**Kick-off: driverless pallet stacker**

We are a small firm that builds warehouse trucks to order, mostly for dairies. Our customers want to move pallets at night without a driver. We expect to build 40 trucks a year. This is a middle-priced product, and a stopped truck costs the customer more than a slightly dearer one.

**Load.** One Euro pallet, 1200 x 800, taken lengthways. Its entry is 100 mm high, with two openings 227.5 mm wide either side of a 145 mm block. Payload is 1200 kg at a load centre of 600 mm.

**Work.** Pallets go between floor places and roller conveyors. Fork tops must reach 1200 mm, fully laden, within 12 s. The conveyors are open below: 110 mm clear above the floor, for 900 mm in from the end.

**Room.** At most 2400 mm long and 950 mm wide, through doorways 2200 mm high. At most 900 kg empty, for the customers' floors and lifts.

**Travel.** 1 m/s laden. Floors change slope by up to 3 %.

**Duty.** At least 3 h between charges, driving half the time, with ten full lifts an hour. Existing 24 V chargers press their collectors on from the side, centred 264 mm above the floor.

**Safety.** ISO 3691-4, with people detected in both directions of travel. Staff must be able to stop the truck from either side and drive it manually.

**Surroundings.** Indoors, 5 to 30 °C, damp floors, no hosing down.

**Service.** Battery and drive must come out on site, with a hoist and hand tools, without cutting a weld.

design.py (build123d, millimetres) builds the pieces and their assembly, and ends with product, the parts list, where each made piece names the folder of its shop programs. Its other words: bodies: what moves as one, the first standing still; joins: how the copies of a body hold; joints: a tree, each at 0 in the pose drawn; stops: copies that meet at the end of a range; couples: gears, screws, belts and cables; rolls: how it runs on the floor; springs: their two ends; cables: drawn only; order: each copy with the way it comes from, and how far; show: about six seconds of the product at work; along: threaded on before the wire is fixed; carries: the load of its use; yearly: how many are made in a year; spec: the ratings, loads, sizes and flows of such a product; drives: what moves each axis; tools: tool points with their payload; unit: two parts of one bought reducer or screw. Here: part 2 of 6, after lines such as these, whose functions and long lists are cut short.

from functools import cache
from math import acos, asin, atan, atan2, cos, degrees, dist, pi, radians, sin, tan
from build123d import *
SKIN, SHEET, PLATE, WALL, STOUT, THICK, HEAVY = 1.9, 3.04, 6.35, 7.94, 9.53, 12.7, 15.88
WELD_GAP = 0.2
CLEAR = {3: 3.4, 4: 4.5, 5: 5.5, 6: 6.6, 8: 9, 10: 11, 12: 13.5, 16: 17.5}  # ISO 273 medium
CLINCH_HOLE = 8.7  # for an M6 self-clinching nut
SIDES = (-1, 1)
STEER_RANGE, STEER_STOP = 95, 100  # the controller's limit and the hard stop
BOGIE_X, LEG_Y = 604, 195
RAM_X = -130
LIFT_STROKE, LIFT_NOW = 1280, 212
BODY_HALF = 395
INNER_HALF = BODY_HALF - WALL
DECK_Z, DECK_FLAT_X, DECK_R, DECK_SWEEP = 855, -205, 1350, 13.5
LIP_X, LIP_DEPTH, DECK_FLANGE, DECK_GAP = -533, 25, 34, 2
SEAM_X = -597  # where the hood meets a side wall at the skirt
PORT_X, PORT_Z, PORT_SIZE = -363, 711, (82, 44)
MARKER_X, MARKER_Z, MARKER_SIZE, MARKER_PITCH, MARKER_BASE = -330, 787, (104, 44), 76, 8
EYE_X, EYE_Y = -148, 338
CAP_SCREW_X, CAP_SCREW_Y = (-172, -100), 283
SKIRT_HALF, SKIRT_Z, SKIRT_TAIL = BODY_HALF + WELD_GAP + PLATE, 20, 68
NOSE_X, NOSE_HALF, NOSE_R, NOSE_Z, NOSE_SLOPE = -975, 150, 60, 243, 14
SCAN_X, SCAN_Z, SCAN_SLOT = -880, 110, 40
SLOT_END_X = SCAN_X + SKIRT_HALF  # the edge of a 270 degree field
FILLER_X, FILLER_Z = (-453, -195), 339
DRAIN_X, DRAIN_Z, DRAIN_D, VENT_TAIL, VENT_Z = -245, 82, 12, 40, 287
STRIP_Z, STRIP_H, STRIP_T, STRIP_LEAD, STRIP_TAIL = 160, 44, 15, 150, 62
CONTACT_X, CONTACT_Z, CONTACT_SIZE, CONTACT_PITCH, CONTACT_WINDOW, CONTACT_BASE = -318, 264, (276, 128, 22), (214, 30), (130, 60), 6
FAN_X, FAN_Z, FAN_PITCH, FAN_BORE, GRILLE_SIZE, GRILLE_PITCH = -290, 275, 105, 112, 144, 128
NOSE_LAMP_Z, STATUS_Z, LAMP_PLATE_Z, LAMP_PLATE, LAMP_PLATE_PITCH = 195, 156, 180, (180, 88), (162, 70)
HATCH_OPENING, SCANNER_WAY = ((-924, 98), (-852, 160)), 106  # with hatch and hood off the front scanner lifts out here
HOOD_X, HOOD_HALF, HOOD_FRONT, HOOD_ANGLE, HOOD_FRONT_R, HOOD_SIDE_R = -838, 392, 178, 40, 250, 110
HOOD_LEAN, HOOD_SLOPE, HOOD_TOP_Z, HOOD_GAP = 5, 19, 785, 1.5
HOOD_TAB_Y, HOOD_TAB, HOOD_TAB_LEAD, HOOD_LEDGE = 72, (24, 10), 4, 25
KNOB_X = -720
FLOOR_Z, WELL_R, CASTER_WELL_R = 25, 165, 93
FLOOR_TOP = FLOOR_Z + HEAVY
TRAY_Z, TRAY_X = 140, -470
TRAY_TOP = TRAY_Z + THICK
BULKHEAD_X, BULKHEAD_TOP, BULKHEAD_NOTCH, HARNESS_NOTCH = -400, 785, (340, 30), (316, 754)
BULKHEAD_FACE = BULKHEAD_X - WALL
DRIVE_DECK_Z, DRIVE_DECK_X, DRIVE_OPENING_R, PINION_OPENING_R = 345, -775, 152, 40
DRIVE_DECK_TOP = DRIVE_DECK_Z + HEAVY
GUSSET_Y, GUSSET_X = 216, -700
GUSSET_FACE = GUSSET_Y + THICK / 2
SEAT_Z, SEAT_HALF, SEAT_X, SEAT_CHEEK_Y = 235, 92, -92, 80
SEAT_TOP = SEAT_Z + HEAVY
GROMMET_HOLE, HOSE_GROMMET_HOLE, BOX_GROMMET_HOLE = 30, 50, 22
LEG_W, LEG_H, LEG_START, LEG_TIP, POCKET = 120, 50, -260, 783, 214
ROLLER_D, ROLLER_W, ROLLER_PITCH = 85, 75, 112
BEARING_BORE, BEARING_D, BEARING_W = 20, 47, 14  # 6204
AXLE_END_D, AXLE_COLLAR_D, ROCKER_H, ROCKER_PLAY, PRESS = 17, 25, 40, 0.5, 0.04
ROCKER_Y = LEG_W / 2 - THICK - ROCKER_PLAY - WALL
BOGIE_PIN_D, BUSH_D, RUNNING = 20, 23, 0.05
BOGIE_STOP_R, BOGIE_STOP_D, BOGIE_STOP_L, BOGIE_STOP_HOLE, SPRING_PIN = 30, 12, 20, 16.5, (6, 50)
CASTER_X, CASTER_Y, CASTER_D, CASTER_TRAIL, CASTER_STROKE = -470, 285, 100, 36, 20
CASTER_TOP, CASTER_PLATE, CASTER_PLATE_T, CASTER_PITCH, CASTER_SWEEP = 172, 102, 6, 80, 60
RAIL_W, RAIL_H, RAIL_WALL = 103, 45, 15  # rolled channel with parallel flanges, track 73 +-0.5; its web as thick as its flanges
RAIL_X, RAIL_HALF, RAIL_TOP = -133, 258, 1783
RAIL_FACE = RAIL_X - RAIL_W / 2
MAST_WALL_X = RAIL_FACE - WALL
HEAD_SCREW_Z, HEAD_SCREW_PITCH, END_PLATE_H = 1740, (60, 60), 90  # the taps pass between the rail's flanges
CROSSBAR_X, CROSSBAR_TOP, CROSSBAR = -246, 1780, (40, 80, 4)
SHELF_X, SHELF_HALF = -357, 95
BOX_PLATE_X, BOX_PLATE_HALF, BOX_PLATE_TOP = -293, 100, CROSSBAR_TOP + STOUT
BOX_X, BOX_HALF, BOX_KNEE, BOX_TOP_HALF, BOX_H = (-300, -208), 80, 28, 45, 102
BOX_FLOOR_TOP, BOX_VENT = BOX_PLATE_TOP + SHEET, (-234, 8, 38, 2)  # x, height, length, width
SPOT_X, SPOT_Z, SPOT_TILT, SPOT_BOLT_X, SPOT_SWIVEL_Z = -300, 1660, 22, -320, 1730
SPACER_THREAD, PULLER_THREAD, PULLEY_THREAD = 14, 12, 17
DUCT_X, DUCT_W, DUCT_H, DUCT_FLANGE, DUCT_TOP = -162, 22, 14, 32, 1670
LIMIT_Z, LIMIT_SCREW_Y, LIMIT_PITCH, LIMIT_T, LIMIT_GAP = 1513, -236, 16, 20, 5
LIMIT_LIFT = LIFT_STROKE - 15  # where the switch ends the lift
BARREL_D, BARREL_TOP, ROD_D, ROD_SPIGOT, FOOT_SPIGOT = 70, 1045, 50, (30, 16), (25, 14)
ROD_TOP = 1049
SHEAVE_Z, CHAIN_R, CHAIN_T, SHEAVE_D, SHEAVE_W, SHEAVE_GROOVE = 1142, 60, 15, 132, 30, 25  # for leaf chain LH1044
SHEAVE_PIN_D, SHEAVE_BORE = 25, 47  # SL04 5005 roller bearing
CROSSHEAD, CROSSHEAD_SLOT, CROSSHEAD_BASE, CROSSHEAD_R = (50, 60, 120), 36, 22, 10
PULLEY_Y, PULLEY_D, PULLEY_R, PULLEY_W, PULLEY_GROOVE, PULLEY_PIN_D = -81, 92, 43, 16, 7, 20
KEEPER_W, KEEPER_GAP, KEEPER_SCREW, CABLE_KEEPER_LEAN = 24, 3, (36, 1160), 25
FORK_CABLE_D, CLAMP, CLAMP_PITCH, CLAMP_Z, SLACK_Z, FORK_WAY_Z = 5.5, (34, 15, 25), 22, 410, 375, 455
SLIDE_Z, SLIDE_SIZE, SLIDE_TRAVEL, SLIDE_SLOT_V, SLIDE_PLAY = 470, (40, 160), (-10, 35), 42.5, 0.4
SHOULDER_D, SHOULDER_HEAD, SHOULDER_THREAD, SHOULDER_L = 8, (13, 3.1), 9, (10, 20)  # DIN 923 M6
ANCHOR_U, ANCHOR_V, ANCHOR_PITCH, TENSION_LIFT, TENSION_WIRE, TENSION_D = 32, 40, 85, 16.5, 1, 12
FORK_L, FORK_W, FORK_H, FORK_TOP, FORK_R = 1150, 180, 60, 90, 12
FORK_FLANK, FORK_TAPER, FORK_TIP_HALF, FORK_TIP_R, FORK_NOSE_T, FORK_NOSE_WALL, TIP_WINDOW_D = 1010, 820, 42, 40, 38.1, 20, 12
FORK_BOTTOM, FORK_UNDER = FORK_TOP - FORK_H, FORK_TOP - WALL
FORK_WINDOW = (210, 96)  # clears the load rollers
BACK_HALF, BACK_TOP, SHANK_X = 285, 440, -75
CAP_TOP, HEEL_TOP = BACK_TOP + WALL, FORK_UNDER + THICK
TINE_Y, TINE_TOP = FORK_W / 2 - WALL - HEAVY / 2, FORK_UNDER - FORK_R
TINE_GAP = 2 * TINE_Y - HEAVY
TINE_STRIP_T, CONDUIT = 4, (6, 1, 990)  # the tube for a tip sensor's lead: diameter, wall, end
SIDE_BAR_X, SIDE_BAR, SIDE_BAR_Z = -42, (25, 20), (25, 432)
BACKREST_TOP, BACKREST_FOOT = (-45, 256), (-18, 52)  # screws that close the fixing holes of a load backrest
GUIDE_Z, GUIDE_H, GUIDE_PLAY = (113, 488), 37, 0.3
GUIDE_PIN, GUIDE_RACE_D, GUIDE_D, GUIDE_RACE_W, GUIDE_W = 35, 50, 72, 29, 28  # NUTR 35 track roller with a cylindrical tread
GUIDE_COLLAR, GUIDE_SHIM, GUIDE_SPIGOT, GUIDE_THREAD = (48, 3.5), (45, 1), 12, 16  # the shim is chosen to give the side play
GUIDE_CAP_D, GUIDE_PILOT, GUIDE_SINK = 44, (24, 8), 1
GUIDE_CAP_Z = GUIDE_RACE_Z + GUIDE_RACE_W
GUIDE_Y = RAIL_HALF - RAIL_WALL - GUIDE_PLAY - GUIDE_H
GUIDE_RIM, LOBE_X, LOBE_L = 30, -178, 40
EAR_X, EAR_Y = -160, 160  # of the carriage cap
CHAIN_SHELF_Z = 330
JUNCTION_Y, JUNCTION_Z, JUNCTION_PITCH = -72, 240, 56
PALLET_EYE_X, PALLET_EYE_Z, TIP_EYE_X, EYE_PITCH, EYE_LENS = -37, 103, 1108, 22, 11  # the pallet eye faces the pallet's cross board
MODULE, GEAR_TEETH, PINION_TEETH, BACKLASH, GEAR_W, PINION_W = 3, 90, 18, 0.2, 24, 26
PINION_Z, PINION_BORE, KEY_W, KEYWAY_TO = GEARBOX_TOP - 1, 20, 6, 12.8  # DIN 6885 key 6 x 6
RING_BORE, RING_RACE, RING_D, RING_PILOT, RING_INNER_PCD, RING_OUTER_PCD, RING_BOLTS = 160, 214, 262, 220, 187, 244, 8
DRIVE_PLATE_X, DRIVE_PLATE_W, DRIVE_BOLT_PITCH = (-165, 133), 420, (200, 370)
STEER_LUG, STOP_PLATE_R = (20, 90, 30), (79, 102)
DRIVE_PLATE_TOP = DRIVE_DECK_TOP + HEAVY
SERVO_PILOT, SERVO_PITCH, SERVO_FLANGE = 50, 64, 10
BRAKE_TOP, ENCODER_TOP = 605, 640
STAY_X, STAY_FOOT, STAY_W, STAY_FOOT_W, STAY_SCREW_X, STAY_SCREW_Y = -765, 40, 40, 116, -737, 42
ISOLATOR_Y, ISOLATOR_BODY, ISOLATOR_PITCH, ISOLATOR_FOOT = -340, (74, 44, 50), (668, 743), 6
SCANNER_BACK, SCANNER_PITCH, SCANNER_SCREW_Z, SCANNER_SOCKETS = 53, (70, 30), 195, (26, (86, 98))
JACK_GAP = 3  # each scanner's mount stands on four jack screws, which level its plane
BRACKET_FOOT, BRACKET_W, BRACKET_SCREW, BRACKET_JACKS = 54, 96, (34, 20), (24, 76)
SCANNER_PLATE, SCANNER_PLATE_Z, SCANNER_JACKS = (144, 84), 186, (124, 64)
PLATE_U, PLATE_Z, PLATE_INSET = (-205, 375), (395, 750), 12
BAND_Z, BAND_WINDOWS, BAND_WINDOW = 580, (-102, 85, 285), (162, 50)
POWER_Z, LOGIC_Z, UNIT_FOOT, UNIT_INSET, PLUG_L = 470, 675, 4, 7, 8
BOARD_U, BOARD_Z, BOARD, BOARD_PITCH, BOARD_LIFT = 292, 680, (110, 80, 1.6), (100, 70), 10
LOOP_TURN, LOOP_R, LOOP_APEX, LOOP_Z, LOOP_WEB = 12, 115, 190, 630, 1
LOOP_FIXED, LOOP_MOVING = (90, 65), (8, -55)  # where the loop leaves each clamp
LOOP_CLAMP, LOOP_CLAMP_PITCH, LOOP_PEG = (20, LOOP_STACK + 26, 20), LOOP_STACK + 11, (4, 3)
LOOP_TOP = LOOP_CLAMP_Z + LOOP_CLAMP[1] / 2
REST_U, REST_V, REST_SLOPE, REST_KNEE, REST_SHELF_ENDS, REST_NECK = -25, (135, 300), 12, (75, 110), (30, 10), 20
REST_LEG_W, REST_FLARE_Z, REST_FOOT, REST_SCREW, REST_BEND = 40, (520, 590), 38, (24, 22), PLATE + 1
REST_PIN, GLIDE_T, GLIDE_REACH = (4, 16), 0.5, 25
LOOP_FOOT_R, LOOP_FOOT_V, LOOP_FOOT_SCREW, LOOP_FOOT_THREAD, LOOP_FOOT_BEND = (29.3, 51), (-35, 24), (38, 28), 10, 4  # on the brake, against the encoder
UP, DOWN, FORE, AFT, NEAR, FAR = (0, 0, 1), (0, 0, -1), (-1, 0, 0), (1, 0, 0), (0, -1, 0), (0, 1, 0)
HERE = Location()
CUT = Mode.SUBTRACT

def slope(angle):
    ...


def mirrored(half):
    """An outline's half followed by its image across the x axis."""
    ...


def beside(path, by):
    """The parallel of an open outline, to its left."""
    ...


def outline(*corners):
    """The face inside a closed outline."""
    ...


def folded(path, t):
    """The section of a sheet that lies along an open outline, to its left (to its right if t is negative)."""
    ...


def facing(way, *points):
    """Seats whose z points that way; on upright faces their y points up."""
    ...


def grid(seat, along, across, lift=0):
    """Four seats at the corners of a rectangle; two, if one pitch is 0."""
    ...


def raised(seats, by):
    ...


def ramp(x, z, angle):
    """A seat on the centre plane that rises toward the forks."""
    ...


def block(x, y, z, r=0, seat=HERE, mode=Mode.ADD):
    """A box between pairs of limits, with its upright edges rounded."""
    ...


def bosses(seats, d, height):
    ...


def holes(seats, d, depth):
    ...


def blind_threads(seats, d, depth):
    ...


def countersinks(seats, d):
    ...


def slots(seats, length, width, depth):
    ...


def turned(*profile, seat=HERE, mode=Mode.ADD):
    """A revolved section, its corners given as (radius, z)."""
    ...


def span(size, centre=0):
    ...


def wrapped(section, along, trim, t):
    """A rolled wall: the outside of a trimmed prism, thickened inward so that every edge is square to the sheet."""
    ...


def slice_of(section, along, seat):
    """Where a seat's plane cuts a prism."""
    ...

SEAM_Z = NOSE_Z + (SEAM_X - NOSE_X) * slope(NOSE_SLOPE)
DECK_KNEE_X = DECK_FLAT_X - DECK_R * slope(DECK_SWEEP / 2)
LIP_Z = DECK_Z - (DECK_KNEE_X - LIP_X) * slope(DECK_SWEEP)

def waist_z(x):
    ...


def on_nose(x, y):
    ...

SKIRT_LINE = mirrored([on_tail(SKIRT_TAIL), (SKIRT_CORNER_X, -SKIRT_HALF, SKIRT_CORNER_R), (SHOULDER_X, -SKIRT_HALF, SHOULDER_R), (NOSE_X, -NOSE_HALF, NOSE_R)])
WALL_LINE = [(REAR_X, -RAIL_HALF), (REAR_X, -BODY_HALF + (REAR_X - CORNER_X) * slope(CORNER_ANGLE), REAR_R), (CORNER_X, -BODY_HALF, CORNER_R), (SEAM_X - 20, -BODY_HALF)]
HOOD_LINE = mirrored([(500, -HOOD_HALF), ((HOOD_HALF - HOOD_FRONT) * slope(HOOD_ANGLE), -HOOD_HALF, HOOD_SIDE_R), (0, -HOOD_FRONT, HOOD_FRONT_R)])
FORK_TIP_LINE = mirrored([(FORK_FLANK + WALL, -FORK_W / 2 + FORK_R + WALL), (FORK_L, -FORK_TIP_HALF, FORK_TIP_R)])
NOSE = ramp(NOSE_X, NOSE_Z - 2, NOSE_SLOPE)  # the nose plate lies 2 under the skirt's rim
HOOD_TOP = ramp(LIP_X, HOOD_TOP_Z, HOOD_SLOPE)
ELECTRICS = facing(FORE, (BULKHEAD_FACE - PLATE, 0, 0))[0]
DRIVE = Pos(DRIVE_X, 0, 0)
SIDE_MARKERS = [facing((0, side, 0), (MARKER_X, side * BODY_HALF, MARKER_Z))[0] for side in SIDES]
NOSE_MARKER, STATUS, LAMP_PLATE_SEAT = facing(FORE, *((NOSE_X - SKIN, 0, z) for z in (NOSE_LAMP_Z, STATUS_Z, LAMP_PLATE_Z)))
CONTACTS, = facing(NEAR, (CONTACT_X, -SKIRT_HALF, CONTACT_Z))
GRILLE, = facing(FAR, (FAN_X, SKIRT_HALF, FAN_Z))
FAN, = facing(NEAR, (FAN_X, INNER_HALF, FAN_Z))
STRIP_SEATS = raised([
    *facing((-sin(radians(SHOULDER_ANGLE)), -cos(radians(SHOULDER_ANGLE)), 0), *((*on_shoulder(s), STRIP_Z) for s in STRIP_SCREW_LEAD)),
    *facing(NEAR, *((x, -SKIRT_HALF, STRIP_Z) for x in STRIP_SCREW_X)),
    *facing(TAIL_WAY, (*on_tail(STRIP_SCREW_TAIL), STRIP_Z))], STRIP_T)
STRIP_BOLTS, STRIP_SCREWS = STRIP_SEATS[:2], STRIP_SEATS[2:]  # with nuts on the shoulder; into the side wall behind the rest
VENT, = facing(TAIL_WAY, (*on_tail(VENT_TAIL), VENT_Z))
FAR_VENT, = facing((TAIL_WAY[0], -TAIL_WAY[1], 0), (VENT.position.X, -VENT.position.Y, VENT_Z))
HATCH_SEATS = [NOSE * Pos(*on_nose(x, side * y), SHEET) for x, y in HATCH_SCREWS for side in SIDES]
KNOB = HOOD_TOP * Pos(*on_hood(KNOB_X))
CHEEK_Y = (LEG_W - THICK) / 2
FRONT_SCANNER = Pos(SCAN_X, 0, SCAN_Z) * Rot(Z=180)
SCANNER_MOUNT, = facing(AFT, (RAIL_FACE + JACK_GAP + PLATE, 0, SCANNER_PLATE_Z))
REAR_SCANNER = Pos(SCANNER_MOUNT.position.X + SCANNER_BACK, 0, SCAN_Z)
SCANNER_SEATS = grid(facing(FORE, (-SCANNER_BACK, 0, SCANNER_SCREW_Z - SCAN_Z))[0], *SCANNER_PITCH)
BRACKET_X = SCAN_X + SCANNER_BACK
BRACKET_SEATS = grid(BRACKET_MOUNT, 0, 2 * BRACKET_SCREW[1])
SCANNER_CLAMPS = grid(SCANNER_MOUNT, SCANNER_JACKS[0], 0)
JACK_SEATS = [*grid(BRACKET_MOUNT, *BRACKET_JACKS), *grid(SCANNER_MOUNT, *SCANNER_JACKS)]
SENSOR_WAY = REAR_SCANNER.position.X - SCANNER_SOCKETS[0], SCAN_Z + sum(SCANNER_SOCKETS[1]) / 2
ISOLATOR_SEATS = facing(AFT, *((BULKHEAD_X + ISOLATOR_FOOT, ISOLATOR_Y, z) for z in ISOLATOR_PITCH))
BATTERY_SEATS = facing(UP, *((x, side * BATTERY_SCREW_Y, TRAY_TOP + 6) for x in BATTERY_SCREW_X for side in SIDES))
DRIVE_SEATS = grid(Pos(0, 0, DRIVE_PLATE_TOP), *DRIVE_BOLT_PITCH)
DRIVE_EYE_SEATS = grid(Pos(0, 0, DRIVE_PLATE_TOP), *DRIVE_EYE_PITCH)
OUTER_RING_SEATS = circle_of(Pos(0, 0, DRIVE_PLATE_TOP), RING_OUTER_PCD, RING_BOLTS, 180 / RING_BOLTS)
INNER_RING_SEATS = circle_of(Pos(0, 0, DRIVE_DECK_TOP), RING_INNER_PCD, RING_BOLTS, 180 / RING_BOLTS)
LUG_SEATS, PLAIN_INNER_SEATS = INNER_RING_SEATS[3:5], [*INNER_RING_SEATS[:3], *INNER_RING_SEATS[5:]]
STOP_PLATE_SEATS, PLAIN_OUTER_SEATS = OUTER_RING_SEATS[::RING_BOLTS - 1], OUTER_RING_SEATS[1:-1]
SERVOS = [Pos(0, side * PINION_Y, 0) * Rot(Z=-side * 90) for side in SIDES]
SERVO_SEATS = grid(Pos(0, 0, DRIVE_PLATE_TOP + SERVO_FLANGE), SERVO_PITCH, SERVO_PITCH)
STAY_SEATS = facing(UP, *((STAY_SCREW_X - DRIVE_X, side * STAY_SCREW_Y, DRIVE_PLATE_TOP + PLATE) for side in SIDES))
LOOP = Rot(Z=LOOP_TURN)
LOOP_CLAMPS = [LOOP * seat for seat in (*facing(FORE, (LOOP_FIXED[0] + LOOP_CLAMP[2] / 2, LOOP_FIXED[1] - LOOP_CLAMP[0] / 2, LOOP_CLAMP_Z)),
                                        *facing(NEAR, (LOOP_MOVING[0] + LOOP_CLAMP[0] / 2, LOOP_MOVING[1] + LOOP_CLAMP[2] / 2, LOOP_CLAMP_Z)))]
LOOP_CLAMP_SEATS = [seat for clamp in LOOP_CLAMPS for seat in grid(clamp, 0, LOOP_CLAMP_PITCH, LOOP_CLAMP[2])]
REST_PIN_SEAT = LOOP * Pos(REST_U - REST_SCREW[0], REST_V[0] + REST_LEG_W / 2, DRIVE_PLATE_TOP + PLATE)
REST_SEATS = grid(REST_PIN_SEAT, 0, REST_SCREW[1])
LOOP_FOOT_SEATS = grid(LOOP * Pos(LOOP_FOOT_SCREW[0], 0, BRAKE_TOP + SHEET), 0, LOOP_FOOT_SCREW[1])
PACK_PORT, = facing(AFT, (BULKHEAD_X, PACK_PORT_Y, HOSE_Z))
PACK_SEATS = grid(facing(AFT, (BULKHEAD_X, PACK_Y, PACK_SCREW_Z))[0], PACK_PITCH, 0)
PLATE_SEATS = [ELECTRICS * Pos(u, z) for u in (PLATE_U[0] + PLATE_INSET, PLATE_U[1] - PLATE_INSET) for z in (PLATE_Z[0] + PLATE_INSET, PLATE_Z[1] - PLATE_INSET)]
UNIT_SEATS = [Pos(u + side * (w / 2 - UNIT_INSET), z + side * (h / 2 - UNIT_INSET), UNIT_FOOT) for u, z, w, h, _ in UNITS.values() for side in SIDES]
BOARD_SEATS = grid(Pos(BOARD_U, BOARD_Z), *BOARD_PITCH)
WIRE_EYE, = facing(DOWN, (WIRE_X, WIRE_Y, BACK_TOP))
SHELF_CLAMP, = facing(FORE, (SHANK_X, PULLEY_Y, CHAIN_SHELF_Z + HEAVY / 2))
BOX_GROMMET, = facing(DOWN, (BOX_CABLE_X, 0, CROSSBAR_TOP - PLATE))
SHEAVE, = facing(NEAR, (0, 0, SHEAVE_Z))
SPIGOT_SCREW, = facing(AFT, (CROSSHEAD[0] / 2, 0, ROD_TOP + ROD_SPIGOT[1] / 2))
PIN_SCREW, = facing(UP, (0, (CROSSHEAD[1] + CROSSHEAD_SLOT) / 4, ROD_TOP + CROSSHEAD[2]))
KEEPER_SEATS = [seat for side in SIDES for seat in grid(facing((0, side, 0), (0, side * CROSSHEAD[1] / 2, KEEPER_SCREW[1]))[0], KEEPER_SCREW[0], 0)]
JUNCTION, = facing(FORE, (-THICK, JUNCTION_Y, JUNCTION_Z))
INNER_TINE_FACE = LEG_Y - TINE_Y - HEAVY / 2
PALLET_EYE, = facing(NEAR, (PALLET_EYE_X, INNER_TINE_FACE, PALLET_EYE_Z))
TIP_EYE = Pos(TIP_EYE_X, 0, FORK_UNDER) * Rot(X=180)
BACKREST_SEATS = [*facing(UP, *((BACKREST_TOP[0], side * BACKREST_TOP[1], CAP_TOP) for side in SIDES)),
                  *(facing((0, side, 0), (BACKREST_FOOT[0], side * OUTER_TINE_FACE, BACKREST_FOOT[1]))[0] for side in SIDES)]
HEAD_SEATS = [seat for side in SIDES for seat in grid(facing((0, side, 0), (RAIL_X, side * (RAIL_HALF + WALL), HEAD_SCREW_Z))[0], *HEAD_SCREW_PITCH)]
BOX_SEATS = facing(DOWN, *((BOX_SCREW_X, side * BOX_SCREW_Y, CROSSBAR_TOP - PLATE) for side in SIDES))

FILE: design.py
def make_seat_cheek():
    low, high = span(SCAN_SLOT, SCAN_Z)
    with BuildPart() as cheek:
        side = outline((RAIL_FACE, FLOOR_TOP), (SEAT_X - 8, FLOOR_TOP), (SEAT_X - 8, low - 20), (RAIL_FACE + 35, low, 10),
                       (RAIL_FACE + 35, high, 10), (SEAT_X, high + 60), (SEAT_X, SEAT_Z), (RAIL_FACE, SEAT_Z))
        extrude(Plane.XZ * side, THICK / 2, both=True)
        holes(facing(NEAR, (SENSOR_WAY[0], -THICK / 2, SENSOR_WAY[1])), 28, THICK)
    return cheek.part


def make_cylinder_seat():
    with BuildPart() as seat:
        extrude(Pos(0, 0, SEAT_Z) * outline(*mirrored([(RAIL_FACE, -SEAT_HALF), (SEAT_X, -SEAT_HALF, 4)])), HEAVY)
        holes([Pos(RAM_X, 0, SEAT_TOP)], FOOT_SPIGOT[0] + 0.5, HEAVY)
    return seat.part


def make_battery_tray():
    with BuildPart() as tray:
        block((TRAY_X, MAST_WALL_X), span(2 * INNER_HALF), (TRAY_Z, TRAY_TOP))
        holes([DRIVE * Pos(0, 0, TRAY_TOP)], 2 * WELL_R, THICK)
        for side in SIDES:
            block((TRAY_X - 20, CASTER_X + CASTER_SWEEP), span(200, side * (GUSSET_FACE + 100)), (TRAY_Z, TRAY_TOP), 6, mode=CUT)
        holes(BATTERY_SEATS, 8, 6 + THICK)
    return tray.part


def make_caster_seat():
    """Lies between bulkhead, gusset and side wall, ahead of the battery well. Origin in its middle plane, so that it serves on both sides."""
    with BuildPart() as seat:
        block((CASTER_X - CASTER_SWEEP, BULKHEAD_FACE), (-INNER_HALF, -GUSSET_FACE), span(THICK))
        holes(grid(Pos(CASTER_X, -CASTER_Y, THICK / 2), CASTER_PITCH, CASTER_PITCH), 8, THICK)
    return seat.part


def make_bulkhead():
    with BuildPart() as bulkhead:
        block((BULKHEAD_FACE, BULKHEAD_X), span(2 * INNER_HALF), (TRAY_TOP, BULKHEAD_TOP))
        width, depth = BULKHEAD_NOTCH
        block(span(width), span(2 * depth, BULKHEAD_TOP), (-PLATE - WALL, 0), 15, ELECTRICS, CUT)
        slots([ELECTRICS * Pos(u, BAND_Z) for u in BAND_WINDOWS], *BAND_WINDOW, PLATE + WALL)
        holes(PLATE_SEATS, 6, PLATE + WALL)
        for side in SIDES:
            block(span(200, side * (HARNESS_NOTCH[0] + 100)), span(100, HARNESS_NOTCH[1] + 50), (-PLATE - WALL, 0), 10, ELECTRICS, CUT)
        holes([PACK_PORT], 36, WALL)
        holes(PACK_SEATS, CLEAR[10], WALL)
        holes(ISOLATOR_SEATS, 6, ISOLATOR_FOOT + WALL)
    return bulkhead.part


def make_drive_gusset():
    with BuildPart() as gusset:
        side = outline((BULKHEAD_FACE, TRAY_TOP), (BULKHEAD_FACE, DRIVE_DECK_Z), (GUSSET_X, DRIVE_DECK_Z), (GUSSET_X, DRIVE_DECK_Z - 25), (TRAY_X + 5, TRAY_TOP))
        extrude(Plane.XZ * side, THICK / 2, both=True)
    return gusset.part


def make_drive_deck():
    with BuildPart() as deck:
        plan = outline(*mirrored([(BULKHEAD_FACE, -INNER_HALF), (SEAM_X + 10, -INNER_HALF), (DRIVE_DECK_X, -HOOD_FRONT, 40)]))
        extrude(Pos(0, 0, DRIVE_DECK_Z) * plan, HEAVY)
        holes([DRIVE * Pos(0, 0, DRIVE_DECK_TOP)], 2 * DRIVE_OPENING_R, HEAVY)
        holes([DRIVE * servo * Pos(0, 0, DRIVE_DECK_TOP) for servo in SERVOS], 2 * PINION_OPENING_R, HEAVY)
        holes([DRIVE * seat for seat in DRIVE_SEATS], 12, 2 * HEAVY)
    return deck.part


@cache
def side_wall():
    """The near wall with the openings that both walls have."""
    with BuildPart() as wall:
        extrude(folded(WALL_LINE, -WALL), DECK_Z)
        slot_top = SCAN_Z + SCAN_SLOT / 2
        side = outline((0, FLOOR_TOP), (0, DECK_Z), (DECK_KNEE_X, DECK_Z, DECK_R), (LIP_X, LIP_Z), (SEAM_X, SEAM_Z), (SEAM_X, slot_top), (SLOT_END_X, slot_top, 6), (SLOT_END_X, FLOOR_TOP))
        extrude(Plane.XZ * side, SKIRT_HALF, mode=Mode.INTERSECT)
        slots(facing(NEAR, (PORT_X, -BODY_HALF, PORT_Z)), *PORT_SIZE, WALL)
        holes(SIDE_MARKERS[:1], 14, WALL)
        holes(grid(SIDE_MARKERS[0], MARKER_PITCH, 0), 4, WALL)
    return wall.part


def make_near_wall():
    with BuildPart() as wall:
        add(side_wall())
        slots([CONTACTS], *CONTACT_WINDOW, SKIRT_HALF - INNER_HALF)
        holes([VENT], DRAIN_D, SKIRT_HALF - INNER_HALF)
        holes(STRIP_SCREWS, 8, STRIP_T + SKIRT_HALF - INNER_HALF)
    return wall.part


def make_far_wall():
    with BuildPart() as wall:
        add(side_wall().mirror(Plane.XZ))
        holes([FAR_VENT], DRAIN_D, SKIRT_HALF - INNER_HALF)
        holes([FAN], FAN_BORE, WALL)
        holes(grid(FAN, FAN_PITCH, FAN_PITCH), 4, WALL)
    return wall.part


def make_top_cap():
    """Origin in its middle plane, so that it serves on both sides."""
    rim = beside(WALL_LINE, -WALL - WELD_GAP)
    with BuildPart() as cap:
        extrude(outline(*rim[:-1], (RAIL_FACE, rim[-1][1]), (RAIL_FACE, -RAIL_HALF)), HEAVY / 2, both=True)
        block((DUCT_X + SKIN, DUCT_X + DUCT_W - SKIN), span(2 * (DUCT_H - SKIN), -RAIL_HALF), span(HEAVY), 4, mode=CUT)
        holes([Pos(EYE_X, -EYE_Y, HEAVY / 2)], 16, HEAVY)
        holes([Pos(x, -CAP_SCREW_Y, HEAVY / 2) for x in CAP_SCREW_X], 5, HEAVY)
    return cap.part


def make_skirt():
    side = outline((NOSE_X - 20, SKIRT_Z), (0, SKIRT_Z), (0, waist_z(0)), (SEAM_X, SEAM_Z), (NOSE_X - 20, NOSE_Z - 20 * slope(NOSE_SLOPE)))
    trim = Solid.extrude(Plane.XZ.offset(-500) * side, Vector(0, -1000, 0))
    with BuildPart() as skirt:
        add(wrapped(outline(*SKIRT_LINE), Vector(0, 0, 500), trim, PLATE))
        block((NOSE_X - 20, SLOT_END_X), span(1000), span(SCAN_SLOT, SCAN_Z), mode=CUT)
        block((SLOT_END_X - 1, SLOT_END_X), (0, 500), (0, SCAN_Z), mode=CUT)  # butt seam of the band under the slot
        block(FILLER_X, (-500, 0), (FILLER_Z, 500), mode=CUT)
        slots([CONTACTS], *CONTACT_WINDOW, PLATE)
        holes(grid(CONTACTS, *CONTACT_PITCH), 6, PLATE)
        holes(STRIP_SEATS, CLEAR[8], STRIP_T + PLATE)
        holes([VENT, FAR_VENT, *facing(NEAR, (DRAIN_X, -SKIRT_HALF, DRAIN_Z))], DRAIN_D, PLATE)
        holes([GRILLE], FAN_BORE, PLATE)
        holes(grid(GRILLE, GRILLE_PITCH, GRILLE_PITCH), 5, PLATE)
        holes([NOSE_MARKER], 14, SKIN + PLATE)
        slots([STATUS], 40, 20, SKIN + PLATE)
        holes(grid(NOSE_MARKER, MARKER_PITCH, 0), 4, SKIN + PLATE)
        holes(grid(LAMP_PLATE_SEAT, *LAMP_PLATE_PITCH), 5, SKIN + PLATE)
    return skirt.part


def make_skirt_filler():
    front, back, foot = FILLER_X[0] + WELD_GAP, FILLER_X[1] - WELD_GAP, FILLER_Z + WELD_GAP
    with BuildPart() as filler:
        extrude(Plane.XZ * outline((front, foot), (back, foot), (back, waist_z(back)), (front, waist_z(front))), PLATE)
    return filler.part


def make_nose_plate():
    own, tab_u = NOSE.inverse(), on_nose(HOOD_X, 0)[0]
    ledge = [on_nose(HOOD_X + x, y) + tuple(r) for x, y, *r in beside(HOOD_LINE, -HOOD_LEDGE)]
    with BuildPart() as plate:
        extrude(own * slice_of(outline(*beside(SKIRT_LINE, -PLATE - WELD_GAP)), Vector(0, 0, 600), NOSE), -PLATE)
        extrude(outline(*ledge), -PLATE, mode=CUT)
        block((on_nose(SEAM_X - 3, 0)[0], 1200), span(1000), (-PLATE, 0), mode=CUT)
        extrude(outline(*mirrored([(*on_nose(x, -y), 8) for x, y in HATCH_OPENING])), -PLATE, mode=CUT)
        block(span(100, tab_u), span(SCANNER_WAY), (-PLATE, 0), mode=CUT)
        for side in SIDES:
            block(span(PLATE + 0.5, tab_u), span(HOOD_TAB[0] + 1, side * HOOD_TAB_Y), (-PLATE, 0), mode=CUT)
        holes([own * seat for seat in HATCH_SEATS], 6, SHEET + PLATE)
    return plate.part


# Bogies

def make_rocker():
    with BuildPart() as rocker:
        with BuildSketch():
            SlotCenterToCenter(ROLLER_PITCH, ROCKER_H)
        extrude(amount=WALL)
        holes([Pos(0, 0, WALL)], BUSH_D, WALL)
        holes(grid(HERE, ROLLER_PITCH, 0, WALL), AXLE_END_D, WALL)
        holes([Pos(-BOGIE_STOP_R, 0, WALL)], BOGIE_STOP_HOLE, WALL)
    return rocker.part


AXLE_HALF = [((AXLE_END_D + PRESS) / 2 - 0.5, ROCKER_Y + WALL), ((AXLE_END_D + PRESS) / 2, ROCKER_Y + WALL - 1), ((AXLE_END_D + PRESS) / 2, ROCKER_Y),
             (BEARING_BORE / 2 - 0.3, ROCKER_Y), (BEARING_BORE / 2 + 0.005, ROCKER_Y - 0.6), (BEARING_BORE / 2 + 0.005, ROLLER_W / 2 - BEARING_W), (AXLE_COLLAR_D / 2, ROLLER_W / 2 - BEARING_W)]


def make_roller_axle():
    with BuildPart() as axle:
        turned(*mirrored([(0, ROCKER_Y + WALL), *AXLE_HALF]))
    return axle.part


def make_bogie_pin():
    r, end = (BOGIE_PIN_D - RUNNING) / 2, LEG_W / 2
    with BuildPart() as pin:
        turned(*mirrored([(0, end), (r - 1, end), (r, end - 1)]))
        blind_threads([Pos(0, 0, end)], 6, PULLER_THREAD)  # for a puller
        holes(facing(FAR, (0, r, -CHEEK_Y)), SPRING_PIN[0], 2 * r)
    return pin.part


# Steered drive

def gear_face(teeth):
    """Involute teeth of 20 degrees, one of them centred on +x."""
    pitch = MODULE * teeth / 2
    base, tip, root = pitch * cos(radians(20)), pitch + MODULE, pitch - 1.25 * MODULE

    def flank(r):
        pressure = acos(min(base / r, 1))
        return (pi * MODULE / 2 - BACKLASH) / (2 * pitch) + tan(radians(20)) - radians(20) - tan(pressure) + pressure

    def at(r, angle):
        return r * cos(angle), r * sin(angle)

    start = max(base, root)
    radii = (start, (2 * start + tip) / 3, tip)
    edges = []
    for k in range(teeth):
        mid, step = 2 * pi * k / teeth, 2 * pi / teeth
        rise, fall = ([at(r, mid + way * flank(r)) for r in radii] for way in SIDES)
        edges += [Edge.make_three_point_arc(*rise), Edge.make_line(rise[-1], fall[-1]), Edge.make_three_point_arc(*fall[::-1])]
        gap = [fall[0], *[at(root, mid + flank(start)), at(root, mid + step - flank(start))] * (base > root), at(start, mid + step - flank(start))]
        edges += [Edge.make_line(a, b) for a, b in zip(gap, gap[1:])]
    return Face(Wire(edges))


def make_ring_gear():
    with BuildPart() as gear:
        extrude(gear_face(GEAR_TEETH), GEAR_W)
        holes([Pos(0, 0, GEAR_W)], RING_BORE, GEAR_W)
        countersinks([Rot(X=180)], RING_BORE + 2)
        holes(raised(INNER_RING_SEATS, GEAR_W - DRIVE_DECK_TOP), CLEAR[8], GEAR_W)
    return gear.part


def make_pinion():
    with BuildPart() as pinion:
        extrude(gear_face(PINION_TEETH), PINION_W)
        holes([Pos(0, 0, PINION_W)], PINION_BORE, PINION_W)
        countersinks([Pos(0, 0, PINION_W)], PINION_BORE + 1)
        block((0, KEYWAY_TO), span(KEY_W), (0, PINION_W), mode=CUT)
    return pinion.part


def make_drive_plate():
    with BuildPart() as plate:
        block(DRIVE_PLATE_X, span(DRIVE_PLATE_W), (DRIVE_DECK_TOP, DRIVE_PLATE_TOP), 20)
        holes([Pos(0, 0, DRIVE_PLATE_TOP)], RING_PILOT, HEAVY)
        holes(raised(SERVOS, DRIVE_PLATE_TOP), SERVO_PILOT, HEAVY)
        holes(DRIVE_SEATS, CLEAR[12], HEAVY)
        holes(DRIVE_EYE_SEATS, 8, HEAVY)
        holes(OUTER_RING_SEATS, CLEAR[8], HEAVY)
        holes([servo * seat for servo in SERVOS for seat in SERVO_SEATS], 6, SERVO_FLANGE + HEAVY)
        holes(STAY_SEATS, 8, PLATE + HEAVY)
        holes(REST_SEATS, 6, PLATE + HEAVY)
        holes([REST_PIN_SEAT], REST_PIN[0], PLATE + HEAVY)
    return plate.part


LUG_X = LUG_SEATS[0].position.X


def make_steering_lug():
    """Turns with the slewing ring, under two of its screws."""
    depth, length, height = STEER_LUG
    with BuildPart() as lug:
        block(span(depth), span(length), (0, height))
        holes([Pos(0, seat.position.Y, height) for seat in LUG_SEATS], CLEAR[8], height)
    return lug.part


def make_steering_stop():
    """A crescent behind the motor; the lug's ends meet its horns."""
    inner, outer = STOP_PLATE_R
    horn = [(Rot(Z=STEER_STOP - 180) * Pos(r, STEER_LUG[1] / 2)).position for r in (inner / 2, outer)]
    with BuildPart() as stop:
        extrude(outline(*mirrored([(horn[0].X, horn[0].Y), (horn[1].X, horn[1].Y, 3), (DRIVE_PLATE_X[1] - 4, -62, 15)])), THICK)
        holes([Pos(0, 0, THICK)], 2 * inner, THICK)
        holes(raised(STOP_PLATE_SEATS, THICK - DRIVE_PLATE_TOP), CLEAR[8], THICK)
    return stop.part


def make_hood_stay():
    under = HOOD_TOP * Pos(0, 0, -SKIN)
    top_z = lambda x: under.position.Z + (x - under.position.X) * slope(HOOD_SLOPE)
    bend, tip = 2 * PLATE + 1, KNOB_X + 24
    with BuildPart() as stay:
        line = [(STAY_X + STAY_FOOT, DRIVE_PLATE_TOP), (STAY_X, DRIVE_PLATE_TOP, bend), (STAY_X, top_z(STAY_X), bend), (tip, top_z(tip))]
        extrude(Plane.XZ * folded(line, -PLATE), STAY_FOOT_W / 2, both=True)
        front = [(STAY_FOOT_W / 2, DRIVE_PLATE_TOP - 1), (STAY_FOOT_W / 2, DRIVE_PLATE_TOP + 40), (STAY_W / 2, DRIVE_PLATE_TOP + 120), (STAY_W / 2, HOOD_TOP_Z)]
        extrude(Plane.YZ * outline(*front, *((-y, z) for y, z in reversed(front))), NOSE_X, mode=Mode.INTERSECT)
        holes([DRIVE * seat for seat in STAY_SEATS], CLEAR[8], PLATE)
        holes([KNOB], 6, SKIN + PLATE)
    return stay.part


CREST_R = REST_BEND + PLATE

CREST_Z = LOOP_Z - GLIDE_T + CREST_R * (slope(45 + REST_SLOPE / 2) - 1)
REST_SHELF = ramp(REST_U, CREST_Z, -REST_SLOPE)


def on_shelf(along):
    return tuple((REST_SHELF * Pos(along, 0)).position)[::2]


def make_loop_rest():
    """Stands on the drive plate. The service loop slides on its round crest, and its upright ear takes the fixed clamp."""
    (near, far), (waist, shoulder), foot_z = REST_V, REST_FLARE_Z, DRIVE_PLATE_TOP + PLATE
    ear_u, ear_v = LOOP_FIXED[0] + LOOP_CLAMP[2] / 2, LOOP_FIXED[1] - LOOP_CLAMP[0]
    length = (ear_u - REST_U) / cos(radians(REST_SLOPE))
    root, neck = REST_SHELF_ENDS[0], length - REST_SHELF_ENDS[1]
    with BuildPart() as rest:
        leg = [(REST_U - REST_FOOT, foot_z), (REST_U, foot_z, REST_BEND), (REST_U, shoulder)]
        crest = [(REST_U, shoulder), (REST_U, CREST_Z, CREST_R), on_shelf(root)]
        ear = [on_shelf(neck), (*on_shelf(length), REST_BEND), (ear_u, LOOP_TOP)]
        for line, v, width in ((leg, near, REST_LEG_W), (crest, near, far - near), (ear, ear_v, LOOP_CLAMP[0])):
            extrude(Pos(0, v) * (Plane.XZ * folded(line, -PLATE)), width, dir=FAR)
        extrude(Plane.YZ.offset(REST_U) * outline((near + REST_LEG_W, waist), (far, shoulder), (near + REST_LEG_W, shoulder)), PLATE)
        extrude(REST_SHELF * outline((root, near), (*REST_KNEE, 30), (neck - REST_NECK, ear_v), (neck, ear_v), (neck, ear_v + LOOP_CLAMP[0]), (root, far)), -PLATE)
        holes([LOOP.inverse() * seat for seat in REST_SEATS], CLEAR[6], PLATE)
        holes([LOOP.inverse() * REST_PIN_SEAT], CLEAR[REST_PIN[0]], PLATE)
        holes([LOOP.inverse() * seat for seat in LOOP_CLAMP_SEATS[:2]], 4, LOOP_CLAMP[2] + PLATE)
        holes([LOOP.inverse() * LOOP_CLAMPS[0]], CLEAR[LOOP_PEG[0]], PLATE)
    return rest.part


def make_loop_bracket():
    """Screwed to the brake; it carries the clamp that turns with the drive."""
    ear_v, (inner, outer), (heel, toe) = LOOP_MOVING[1] + LOOP_CLAMP[2] / 2, LOOP_FOOT_R, LOOP_FOOT_V
    with BuildPart() as bracket:
        with BuildSketch(Plane.XY.offset(BRAKE_TOP)) as foot:
            Circle(outer)
            Circle(inner, mode=CUT)
            with Locations((LOOP_MOVING[0], heel)):
                Rectangle(outer, toe - heel, align=(Align.MIN, Align.MIN), mode=Mode.INTERSECT)
            fillet(foot.vertices().group_by(Axis.Y)[-1], 3)
        extrude(amount=SHEET)
        line = [(ear_v, LOOP_TOP), (ear_v, BRAKE_TOP, LOOP_FOOT_BEND + SHEET), (heel, BRAKE_TOP)]
        extrude(Plane.YZ.offset(LOOP_MOVING[0]) * folded(line, SHEET), LOOP_CLAMP[0])
        holes([LOOP.inverse() * seat for seat in LOOP_FOOT_SEATS], CLEAR[5], SHEET)
        holes([LOOP.inverse() * seat for seat in LOOP_CLAMP_SEATS[2:]], CLEAR[4], LOOP_CLAMP[2] + SHEET)
        holes([LOOP.inverse() * LOOP_CLAMPS[1]], CLEAR[LOOP_PEG[0]], SHEET)
    return bracket.part


def make_scanner_bracket():
    foot, top = FLOOR_TOP + JACK_GAP, SCANNER_SCREW_Z + SCANNER_PITCH[1]
    with BuildPart() as bracket:
        line = [(BRACKET_X + BRACKET_FOOT, foot), (BRACKET_X, foot, 2 * PLATE + 1), (BRACKET_X, top)]
        extrude(Plane.XZ * folded(line, -PLATE), BRACKET_W / 2, both=True)
        holes(BRACKET_SEATS, CLEAR[8], PLATE)
        holes(JACK_SEATS[:4], 6, PLATE)
        holes(raised([FRONT_SCANNER * seat for seat in SCANNER_SEATS], PLATE), CLEAR[5], PLATE)
    return bracket.part


def make_scanner_plate():
    """Carries the rear scanner, and comes off with it toward the forks."""
    own = SCANNER_MOUNT.inverse()
    with BuildPart() as plate:
        block(span(SCANNER_PLATE[0]), span(SCANNER_PLATE[1]), (-PLATE, 0), 5)
        slots([own * seat * Rot(Z=90) for seat in SCANNER_CLAMPS], CLEAR[6] + 4, CLEAR[6], PLATE)
        holes([own * seat for seat in JACK_SEATS[4:]], 6, PLATE)
        holes([own * REAR_SCANNER * seat for seat in raised(SCANNER_SEATS, PLATE)], CLEAR[5], PLATE)
    return plate.part


def make_electrical_plate():
    with BuildPart() as plate:
        block(PLATE_U, PLATE_Z, (-PLATE, 0), 8)
        slots([Pos(u, BAND_Z) for u in BAND_WINDOWS], *BAND_WINDOW, PLATE)
        holes([ELECTRICS.inverse() * seat for seat in PLATE_SEATS], CLEAR[6], PLATE)
        holes(UNIT_SEATS, 5, UNIT_FOOT + PLATE)
        holes(BOARD_SEATS, 3, PLATE)
    return plate.part


def make_lamp_board():
    with BuildPart() as board:
        block(span(BOARD[0]), span(BOARD[1]), (0, BOARD[2]), 3)
        holes(grid(HERE, *BOARD_PITCH, BOARD[2]), 3.2, BOARD[2])
    return board.part


# Crosshead

def make_crosshead():
    length, width, height = CROSSHEAD
    with BuildPart() as head:
        block(span(length), span(width), (ROD_TOP, ROD_TOP + height))
        block(span(CROSSHEAD_SLOT), (ROD_TOP + CROSSHEAD_BASE, ROD_TOP + 2 * height), span(length), CROSSHEAD_R, Plane.YZ.location, CUT)
        holes([SHEAVE * Pos(0, 0, width / 2)], SHEAVE_PIN_D, width)
        holes(facing(DOWN, (0, 0, ROD_TOP)), ROD_SPIGOT[0], ROD_SPIGOT[1] + 1)
        holes([SPIGOT_SCREW], 6, length / 2)
        holes([PIN_SCREW], 6, ROD_TOP + height - SHEAVE_Z)
        holes(KEEPER_SEATS, 5, (width - CROSSHEAD_SLOT) / 2)
    return head.part


def make_chain_keeper():
    """A strap close over the chain, which keeps it between the sheave's flanges when it is slack."""
    half, foot, top = CROSSHEAD[1] / 2 + SHEET, KEEPER_SCREW[1] - 8, SHEAVE_Z + CHAIN_R + CHAIN_T / 2 + KEEPER_GAP + SHEET
    side = [(CROSSHEAD[0] / 2, foot), (CROSSHEAD[0] / 2, ROD_TOP + CROSSHEAD[2]), (KEEPER_W / 2, top - 20), (KEEPER_W / 2, top)]
    with BuildPart() as keeper:
        extrude(Plane.YZ * folded([(-half, foot), (-half, top, 2 * SHEET), (half, top, 2 * SHEET), (half, foot)], -SHEET), CROSSHEAD[0] / 2, both=True)
        extrude(Plane.XZ * outline(*side, *((-x, z) for x, z in reversed(side))), half, both=True, mode=Mode.INTERSECT)
        holes([SHEAVE * Pos(0, 0, half)], PULLEY_HUB_D + 3, 2 * half)
        holes(raised(KEEPER_SEATS, SHEET), CLEAR[5], SHEET)
    return keeper.part


def make_cable_keeper():
    """Bent over the rim of the cable pulley; its origin is on the end of the sheave pin."""
    reach = PULLEY_D / 2 + KEEPER_GAP + SHEET
    with BuildPart() as keeper:
        line = [(-KEEPER_W / 2 - 2, SHEET), (reach, SHEET, 2 * SHEET), (reach, -PULLEY_W - 4)]
        extrude(Plane.YZ * folded(line, -SHEET), KEEPER_W / 2, both=True)
        holes([Pos(0, 0, SHEET)], CLEAR[8], SHEET)
    return keeper.part


def make_sheave():
    rim, tread, bore, face, groove = SHEAVE_D / 2, CHAIN_R - CHAIN_T / 2, (SHEAVE_BORE - 0.02) / 2, SHEAVE_W / 2, SHEAVE_GROOVE / 2
    with BuildPart() as sheave:
        turned(*mirrored([(bore, face - 0.5), (bore + 0.5, face), (rim - 0.5, face), (rim, face - 0.5), (rim, groove), (tread, groove)]))
    return sheave.part


PIN_HEAD_Z, PIN_STEP_Z, PIN_END_Z = -CROSSHEAD[1] / 2, CROSSHEAD[1] / 2 + 1, -PULLEY_Y + PULLEY_W / 2 + 0.3
SHEAVE_PIN_LINE = [(PULLEY_PIN_D / 2 - 0.6, PIN_END_Z), (PULLEY_PIN_D / 2 - 0.1, PIN_END_Z - 0.5), (PULLEY_PIN_D / 2 - 0.1, PIN_STEP_Z),
                   (SHEAVE_PIN_D / 2 - 0.8, PIN_STEP_Z), (SHEAVE_PIN_D / 2 - 0.015, PIN_STEP_Z - 1), (SHEAVE_PIN_D / 2 - 0.015, PIN_HEAD_Z), (16, PIN_HEAD_Z), (16, PIN_HEAD_Z - 6)]


def make_sheave_pin():
    with BuildPart() as pin:
        turned((0, PIN_END_Z), *SHEAVE_PIN_LINE, (0, SHEAVE_PIN_LINE[-1][1]))
        blind_threads([Pos(0, 0, PIN_END_Z)], 8, PULLEY_THREAD)
    return pin.part


SPACER_RING = (SHEAVE_PIN_D + 0.2, 32, (CROSSHEAD_SLOT - SHEAVE_W) / 2 - 0.1)


def make_sheave_spacer():
    bore, d, width = SPACER_RING
    with BuildPart() as spacer:
        turned((bore / 2, 0), (d / 2, 0), (d / 2, width), (bore / 2, width))
    return spacer.part


PULLEY_HUB_D, PULLEY_HUB_Z = 32, PIN_STEP_Z + 0.2 + PULLEY_Y


def make_cable_pulley():
    rim, tread, face, groove = PULLEY_D / 2, PULLEY_R - FORK_CABLE_D / 2, PULLEY_W / 2, PULLEY_GROOVE / 2
    with BuildPart() as pulley:
        turned((PULLEY_PIN_D / 2, PULLEY_HUB_Z), (PULLEY_HUB_D / 2, PULLEY_HUB_Z), (PULLEY_HUB_D / 2, -face), (rim, -face), (rim, -groove),
               (tread, -groove), (tread, groove), (rim, groove), (rim, face), (PULLEY_PIN_D / 2, face))
    return pulley.part


def make_cable_slide():
    """Runs on two shoulder screws in the mast wall; its ear takes the spring."""
    half, end, ear = SLIDE_SIZE[0] / 2, SLIDE_SIZE[1] / 2, ANCHOR_U + 12
    with BuildPart() as slide:
        extrude(outline((-half, -end, 6), (half, -end, 6), (half, ANCHOR_V - 24, 6), (ear, ANCHOR_V - 10, 6), (ear, ANCHOR_V + 10, 6), (half, ANCHOR_V + 24, 6), (half, end, 6), (-half, end, 6)), STOUT)
        width = SHOULDER_D + SLIDE_PLAY
        slots([seat * Rot(Z=90) for seat in grid(HERE, 0, 2 * SLIDE_SLOT_V, STOUT)], SLIDE_TRAVEL[1] - SLIDE_TRAVEL[0] + SHOULDER_D, width, STOUT)
        holes(grid(HERE, CLAMP_PITCH, 0, STOUT), 5, STOUT)
        holes([Pos(ANCHOR_U, ANCHOR_V, STOUT)], 6, STOUT)
    return slide.part


# Carriage weldment

def make_fork():
    half = FORK_W / 2
    with BuildPart() as fork:
        line = [(-half, FORK_BOTTOM), (-half, FORK_TOP, FORK_R + WALL), (half, FORK_TOP, FORK_R + WALL), (half, FORK_BOTTOM)]
        extrude(Plane.YZ * folded(line, -WALL), FORK_FLANK)
        extrude(Plane.XZ * outline((FORK_TAPER, FORK_BOTTOM), (FORK_FLANK, FORK_BOTTOM), (FORK_FLANK, FORK_UNDER - FORK_NOSE_T)), half, both=True, mode=CUT)
        extrude(Pos(0, 0, FORK_TOP) * outline((FORK_FLANK, FORK_TIP_LINE[0][1]), *FORK_TIP_LINE, (FORK_FLANK, FORK_TIP_LINE[-1][1])), -WALL)
        block(span(FORK_WINDOW[0], BOGIE_X), span(FORK_WINDOW[1]), (FORK_BOTTOM, FORK_TOP), 12, mode=CUT)
        holes(grid(TIP_EYE, 0, EYE_PITCH), 4, WALL)
    return fork.part


def make_fork_nose():
    """A horseshoe that carries flanks and tines on to the tip, and leads in from the fork's full width."""
    outside = mirrored([(FORK_FLANK, -FORK_W / 2), (FORK_L, -FORK_TIP_HALF, FORK_TIP_R)])
    inside = mirrored([(FORK_FLANK, -TINE_GAP / 2), (FORK_L - FORK_NOSE_WALL, FORK_NOSE_WALL * 3 / 4 - FORK_TIP_HALF, FORK_TIP_R / 2)])
    with BuildPart() as nose:
        extrude(Pos(0, 0, FORK_UNDER) * outline(*outside, *inside[::-1]), -FORK_NOSE_T)
        holes(facing(AFT, (FORK_L, 0, FORK_UNDER - EYE_LENS)), TIP_WINDOW_D, FORK_NOSE_WALL)
    return nose.part


def make_fork_tine():
    """The L-shaped bar inside each flank of a fork; its shank stands behind the fork back."""
    with BuildPart() as tine:
        side = outline((SHANK_X, FORK_BOTTOM, 10), (FORK_TAPER, FORK_BOTTOM), (FORK_FLANK, FORK_UNDER - FORK_NOSE_T), (FORK_FLANK, TINE_TOP),
                       (-THICK, TINE_TOP), (-THICK, BACK_TOP), (SHANK_X, BACK_TOP))
        extrude(Plane.XZ * side, HEAVY / 2, both=True)
        blind_threads(grid(Pos(0, TINE_Y - LEG_Y, 0) * PALLET_EYE, 0, EYE_PITCH), 4, 7)
        holes(facing(NEAR, (BACKREST_FOOT[0], -HEAVY / 2, BACKREST_FOOT[1])), 6, HEAVY)
    return tine.part


def make_tine_strip():
    """Fills the height of the fork's bend, so that tine and top plate work as one section."""
    with BuildPart() as strip:
        block((0, FORK_FLANK), span(TINE_STRIP_T), (0, FORK_R))
    return strip.part


def make_heel_plate():
    """Takes the pull of a fork's top plate on behind the fork back, into both shanks and the guide plate."""
    with BuildPart() as plate:
        block((SHANK_X, -THICK), span(TINE_GAP), (0, THICK))
    return plate.part


def make_tip_conduit():
    d, wall, end = CONDUIT
    with BuildPart() as tube:
        bosses([HERE], d, end - SHANK_X)
        holes([Pos(0, 0, end - SHANK_X)], d - 2 * wall, end - SHANK_X)
    return tube.part


def make_side_bar():
    with BuildPart() as bar:
        block(span(SIDE_BAR[0]), span(SIDE_BAR[1]), SIDE_BAR_Z)
    return bar.part


def make_fork_back():
    with BuildPart() as back:
        block((-THICK, 0), span(2 * BACK_HALF), (TINE_TOP, BACK_TOP))
        for side in SIDES:
            block((-THICK, 0), span(TINE_GAP, side * LEG_Y), (TINE_TOP, FORK_UNDER), mode=CUT)
        holes(grid(JUNCTION, JUNCTION_PITCH, 0), 5, THICK)
        holes(facing(AFT, (0, INNER_TINE_FACE - EYE_LENS, PALLET_EYE_Z)), 16, THICK)  # for the pallet eye
    return back.part


def make_carriage_cap():
    """Its two ears lie along the guide plates and meet the top stops."""
    notch, plate = RAM_X + CHAIN_R + 20, GUIDE_Y - HEAVY
    half = [(0, BACK_HALF, 5), (SHANK_X, BACK_HALF, 5), (SHANK_X, plate), (EAR_X, plate), (EAR_X, EAR_Y, 5), (SHANK_X, EAR_Y, 10), (SHANK_X, 30), (notch, 30, 8)]
    with BuildPart() as cap:
        extrude(Pos(0, 0, BACK_TOP) * outline(*mirrored(half)), WALL)
        holes([*BACKREST_SEATS[:2], WIRE_EYE], 6, WALL)
    return cap.part


GUIDE_JIG_HOLES = [(RAIL_X + dx, z) for dx in (-12, 40) for z in (GUIDE_Z[0] + 50, GUIDE_Z[1] - 50)]


def make_guide_plate():
    """The lobe on its front edge comes before the limit switch at the end of the lift."""
    front, low, high, lobe = RAIL_X - GUIDE_RIM, GUIDE_Z[0] - GUIDE_RIM, GUIDE_Z[1] + GUIDE_RIM, LIMIT_Z - LIMIT_LIFT
    with BuildPart() as plate:
        side = outline((front, low, 25), (SHANK_X, low), (SHANK_X, HEEL_TOP), (-THICK, HEEL_TOP), (-THICK, BACK_TOP), (SHANK_X, BACK_TOP), (SHANK_X, CAP_TOP + 10),
                       (RAIL_X + GUIDE_RIM, high, 25), (front, high, 25), (front, lobe, 6), (LOBE_X, lobe, 3), (LOBE_X, lobe - LOBE_L, 6), (front, lobe - LOBE_L - 20, 6))
        extrude(Plane.XZ * side, HEAVY / 2, both=True)
        holes(facing(NEAR, *((RAIL_X, -HEAVY / 2, z) for z in GUIDE_Z)), GUIDE_PIN, HEAVY)
        holes(facing(NEAR, *((x, -HEAVY / 2, z) for x, z in GUIDE_JIG_HOLES)), CLEAR[6], HEAVY)
    return plate.part


GUIDE_END_Z, GUIDE_SOCKET_Z, GUIDE_SEAT_R = GUIDE_CAP_Z - 1, GUIDE_CAP_Z - GUIDE_PILOT[1] - 1, GUIDE_PIN / 2 - 0.01
GUIDE_SEAT_LINE = [(GUIDE_SEAT_R - 1, GUIDE_END_Z), (GUIDE_SEAT_R, GUIDE_END_Z - 1), (GUIDE_SEAT_R, GUIDE_COLLAR[1]), (GUIDE_COLLAR[0] / 2, GUIDE_COLLAR[1])]
GUIDE_SPIGOT_LINE = [(GUIDE_SEAT_R - 1, -GUIDE_SPIGOT), (GUIDE_SEAT_R, 1 - GUIDE_SPIGOT), (GUIDE_SEAT_R, 0), (GUIDE_COLLAR[0] / 2, 0)]
GUIDE_SOCKET_LINE = [(GUIDE_PILOT[0] / 2 + 0.5, GUIDE_END_Z), (GUIDE_PILOT[0] / 2, GUIDE_END_Z - 0.5), (GUIDE_PILOT[0] / 2, GUIDE_SOCKET_Z)]


def make_guide_stub():
    """The pin of a guide roller. It is plug-welded from the inside of the guide plate, away from the roller's seat."""
    with BuildPart() as stub:
        turned((0, -GUIDE_SPIGOT), *GUIDE_SPIGOT_LINE, *GUIDE_SEAT_LINE[::-1], *GUIDE_SOCKET_LINE, (0, GUIDE_SOCKET_Z))
        blind_threads([Pos(0, 0, GUIDE_SOCKET_Z)], 8, GUIDE_THREAD)
    return stub.part


GUIDE_CAP_T, GUIDE_SINK_D = GUIDE_H - GUIDE_CAP_Z, 2.24 * 8 + 2 * GUIDE_SINK  # ISO 10642 M8, sunk below the sliding face
GUIDE_PILOT_LINE = [(GUIDE_PILOT[0] / 2 - 0.55, -GUIDE_PILOT[1]), (GUIDE_PILOT[0] / 2 - 0.05, 0.5 - GUIDE_PILOT[1]), (GUIDE_PILOT[0] / 2 - 0.05, 0), (GUIDE_CAP_D / 2, 0)]


def make_guide_cap():
    """Clamps the roller's inner race, and takes the carriage's side thrust on the greased web of the rail."""
    with BuildPart() as cap:
        turned((0, -GUIDE_PILOT[1]), *GUIDE_PILOT_LINE, (GUIDE_CAP_D / 2, GUIDE_CAP_T - 1), (GUIDE_CAP_D / 2 - 1, GUIDE_CAP_T), (0, GUIDE_CAP_T))
        holes([Pos(0, 0, GUIDE_CAP_T)], CLEAR[8], GUIDE_CAP_T + GUIDE_PILOT[1])
        countersinks([Pos(0, 0, GUIDE_CAP_T)], GUIDE_SINK_D)
    return cap.part


def make_chain_shelf():
    half, chain = INNER_TINE_FACE, RAM_X + CHAIN_R
    with BuildPart() as shelf:
        plan = outline(*mirrored([(-THICK, -half), (SHANK_X, -half), (SHANK_X, -60), (chain - 21, -25, 10)]))
        extrude(Pos(0, 0, CHAIN_SHELF_Z) * plan, HEAVY)
        holes([Pos(chain, 0, CHAIN_SHELF_Z + HEAVY)], 16.5, HEAVY)
        blind_threads(grid(SHELF_CLAMP, CLAMP_PITCH, 0), 5, 8)
    return shelf.part


# Head

def make_crossbar():
    depth, height, wall = CROSSBAR
    with BuildPart() as bar:
        with BuildSketch(Plane.XZ):
            RectangleRounded(depth, height, 1.5 * wall)
            RectangleRounded(depth - 2 * wall, height - 2 * wall, wall / 2, mode=CUT)
        extrude(amount=RAIL_HALF, both=True)
        holes(facing(DOWN, (0, 0, -height / 2)), 6, wall)  # vent for welding
    return bar.part


def make_end_plate():
    with BuildPart() as plate:
        block((CROSSBAR_X - 2, RAIL_X + RAIL_W / 2), (RAIL_TOP - END_PLATE_H, RAIL_TOP), span(WALL), 3, Plane.XZ.location)
        holes([Pos(0, RAIL_HALF + WALL / 2, 0) * seat for seat in HEAD_SEATS[:4]], CLEAR[10], WALL)
    return plate.part


def make_top_stop():  # meets an ear of the carriage cap at full lift
    back, stop, tip = CROSSBAR_X + CROSSBAR[0], CAP_TOP + LIFT_STROKE, EAR_X + 25
    foot = CROSSBAR_TOP - CROSSBAR[1] + 1.5 * CROSSBAR[2]
    with BuildPart() as lug:
        side = outline((back, foot), (back + 6, foot), (EAR_X - 6, stop, 6), (tip, stop), (tip, RAIL_TOP), (back, RAIL_TOP))
        extrude(Plane.XZ * side, HEAVY / 2, both=True)
    return lug.part


def make_lamp_shelf():
    with BuildPart() as shelf:
        extrude(Pos(0, 0, CROSSBAR_TOP) * outline(*mirrored([(CROSSBAR_X, -SHELF_HALF), (SHELF_X, -SHELF_HALF, 6)])), -PLATE)
        holes(BOX_SEATS, CLEAR[6], PLATE)
        holes([Pos(SPOT_BOLT_X, 0, CROSSBAR_TOP)], CLEAR[8], PLATE)
        holes([BOX_GROMMET], BOX_GROMMET_HOLE, PLATE)
    return shelf.part


def make_box_plate():
    """Laps the crossbar and the lamp shelf, and carries the top box."""
    with BuildPart() as plate:
        block((BOX_PLATE_X, CROSSBAR_X + CROSSBAR[0]), span(2 * BOX_PLATE_HALF), (CROSSBAR_TOP, BOX_PLATE_TOP), 3)
        holes(BOX_SEATS, CLEAR[6], PLATE + STOUT)
        holes([BOX_GROMMET], BOX_GROMMET_HOLE + 4, PLATE + STOUT)
    return plate.part


def make_box_floor():
    with BuildPart() as floor:
        block(BOX_X, span(2 * BOX_HALF), (BOX_PLATE_TOP, BOX_FLOOR_TOP))
        holes(BOX_SEATS, CLINCH_HOLE, PLATE + STOUT + SHEET)
        holes([BOX_GROMMET], BOX_GROMMET_HOLE + 4, PLATE + STOUT + SHEET)
    return floor.part
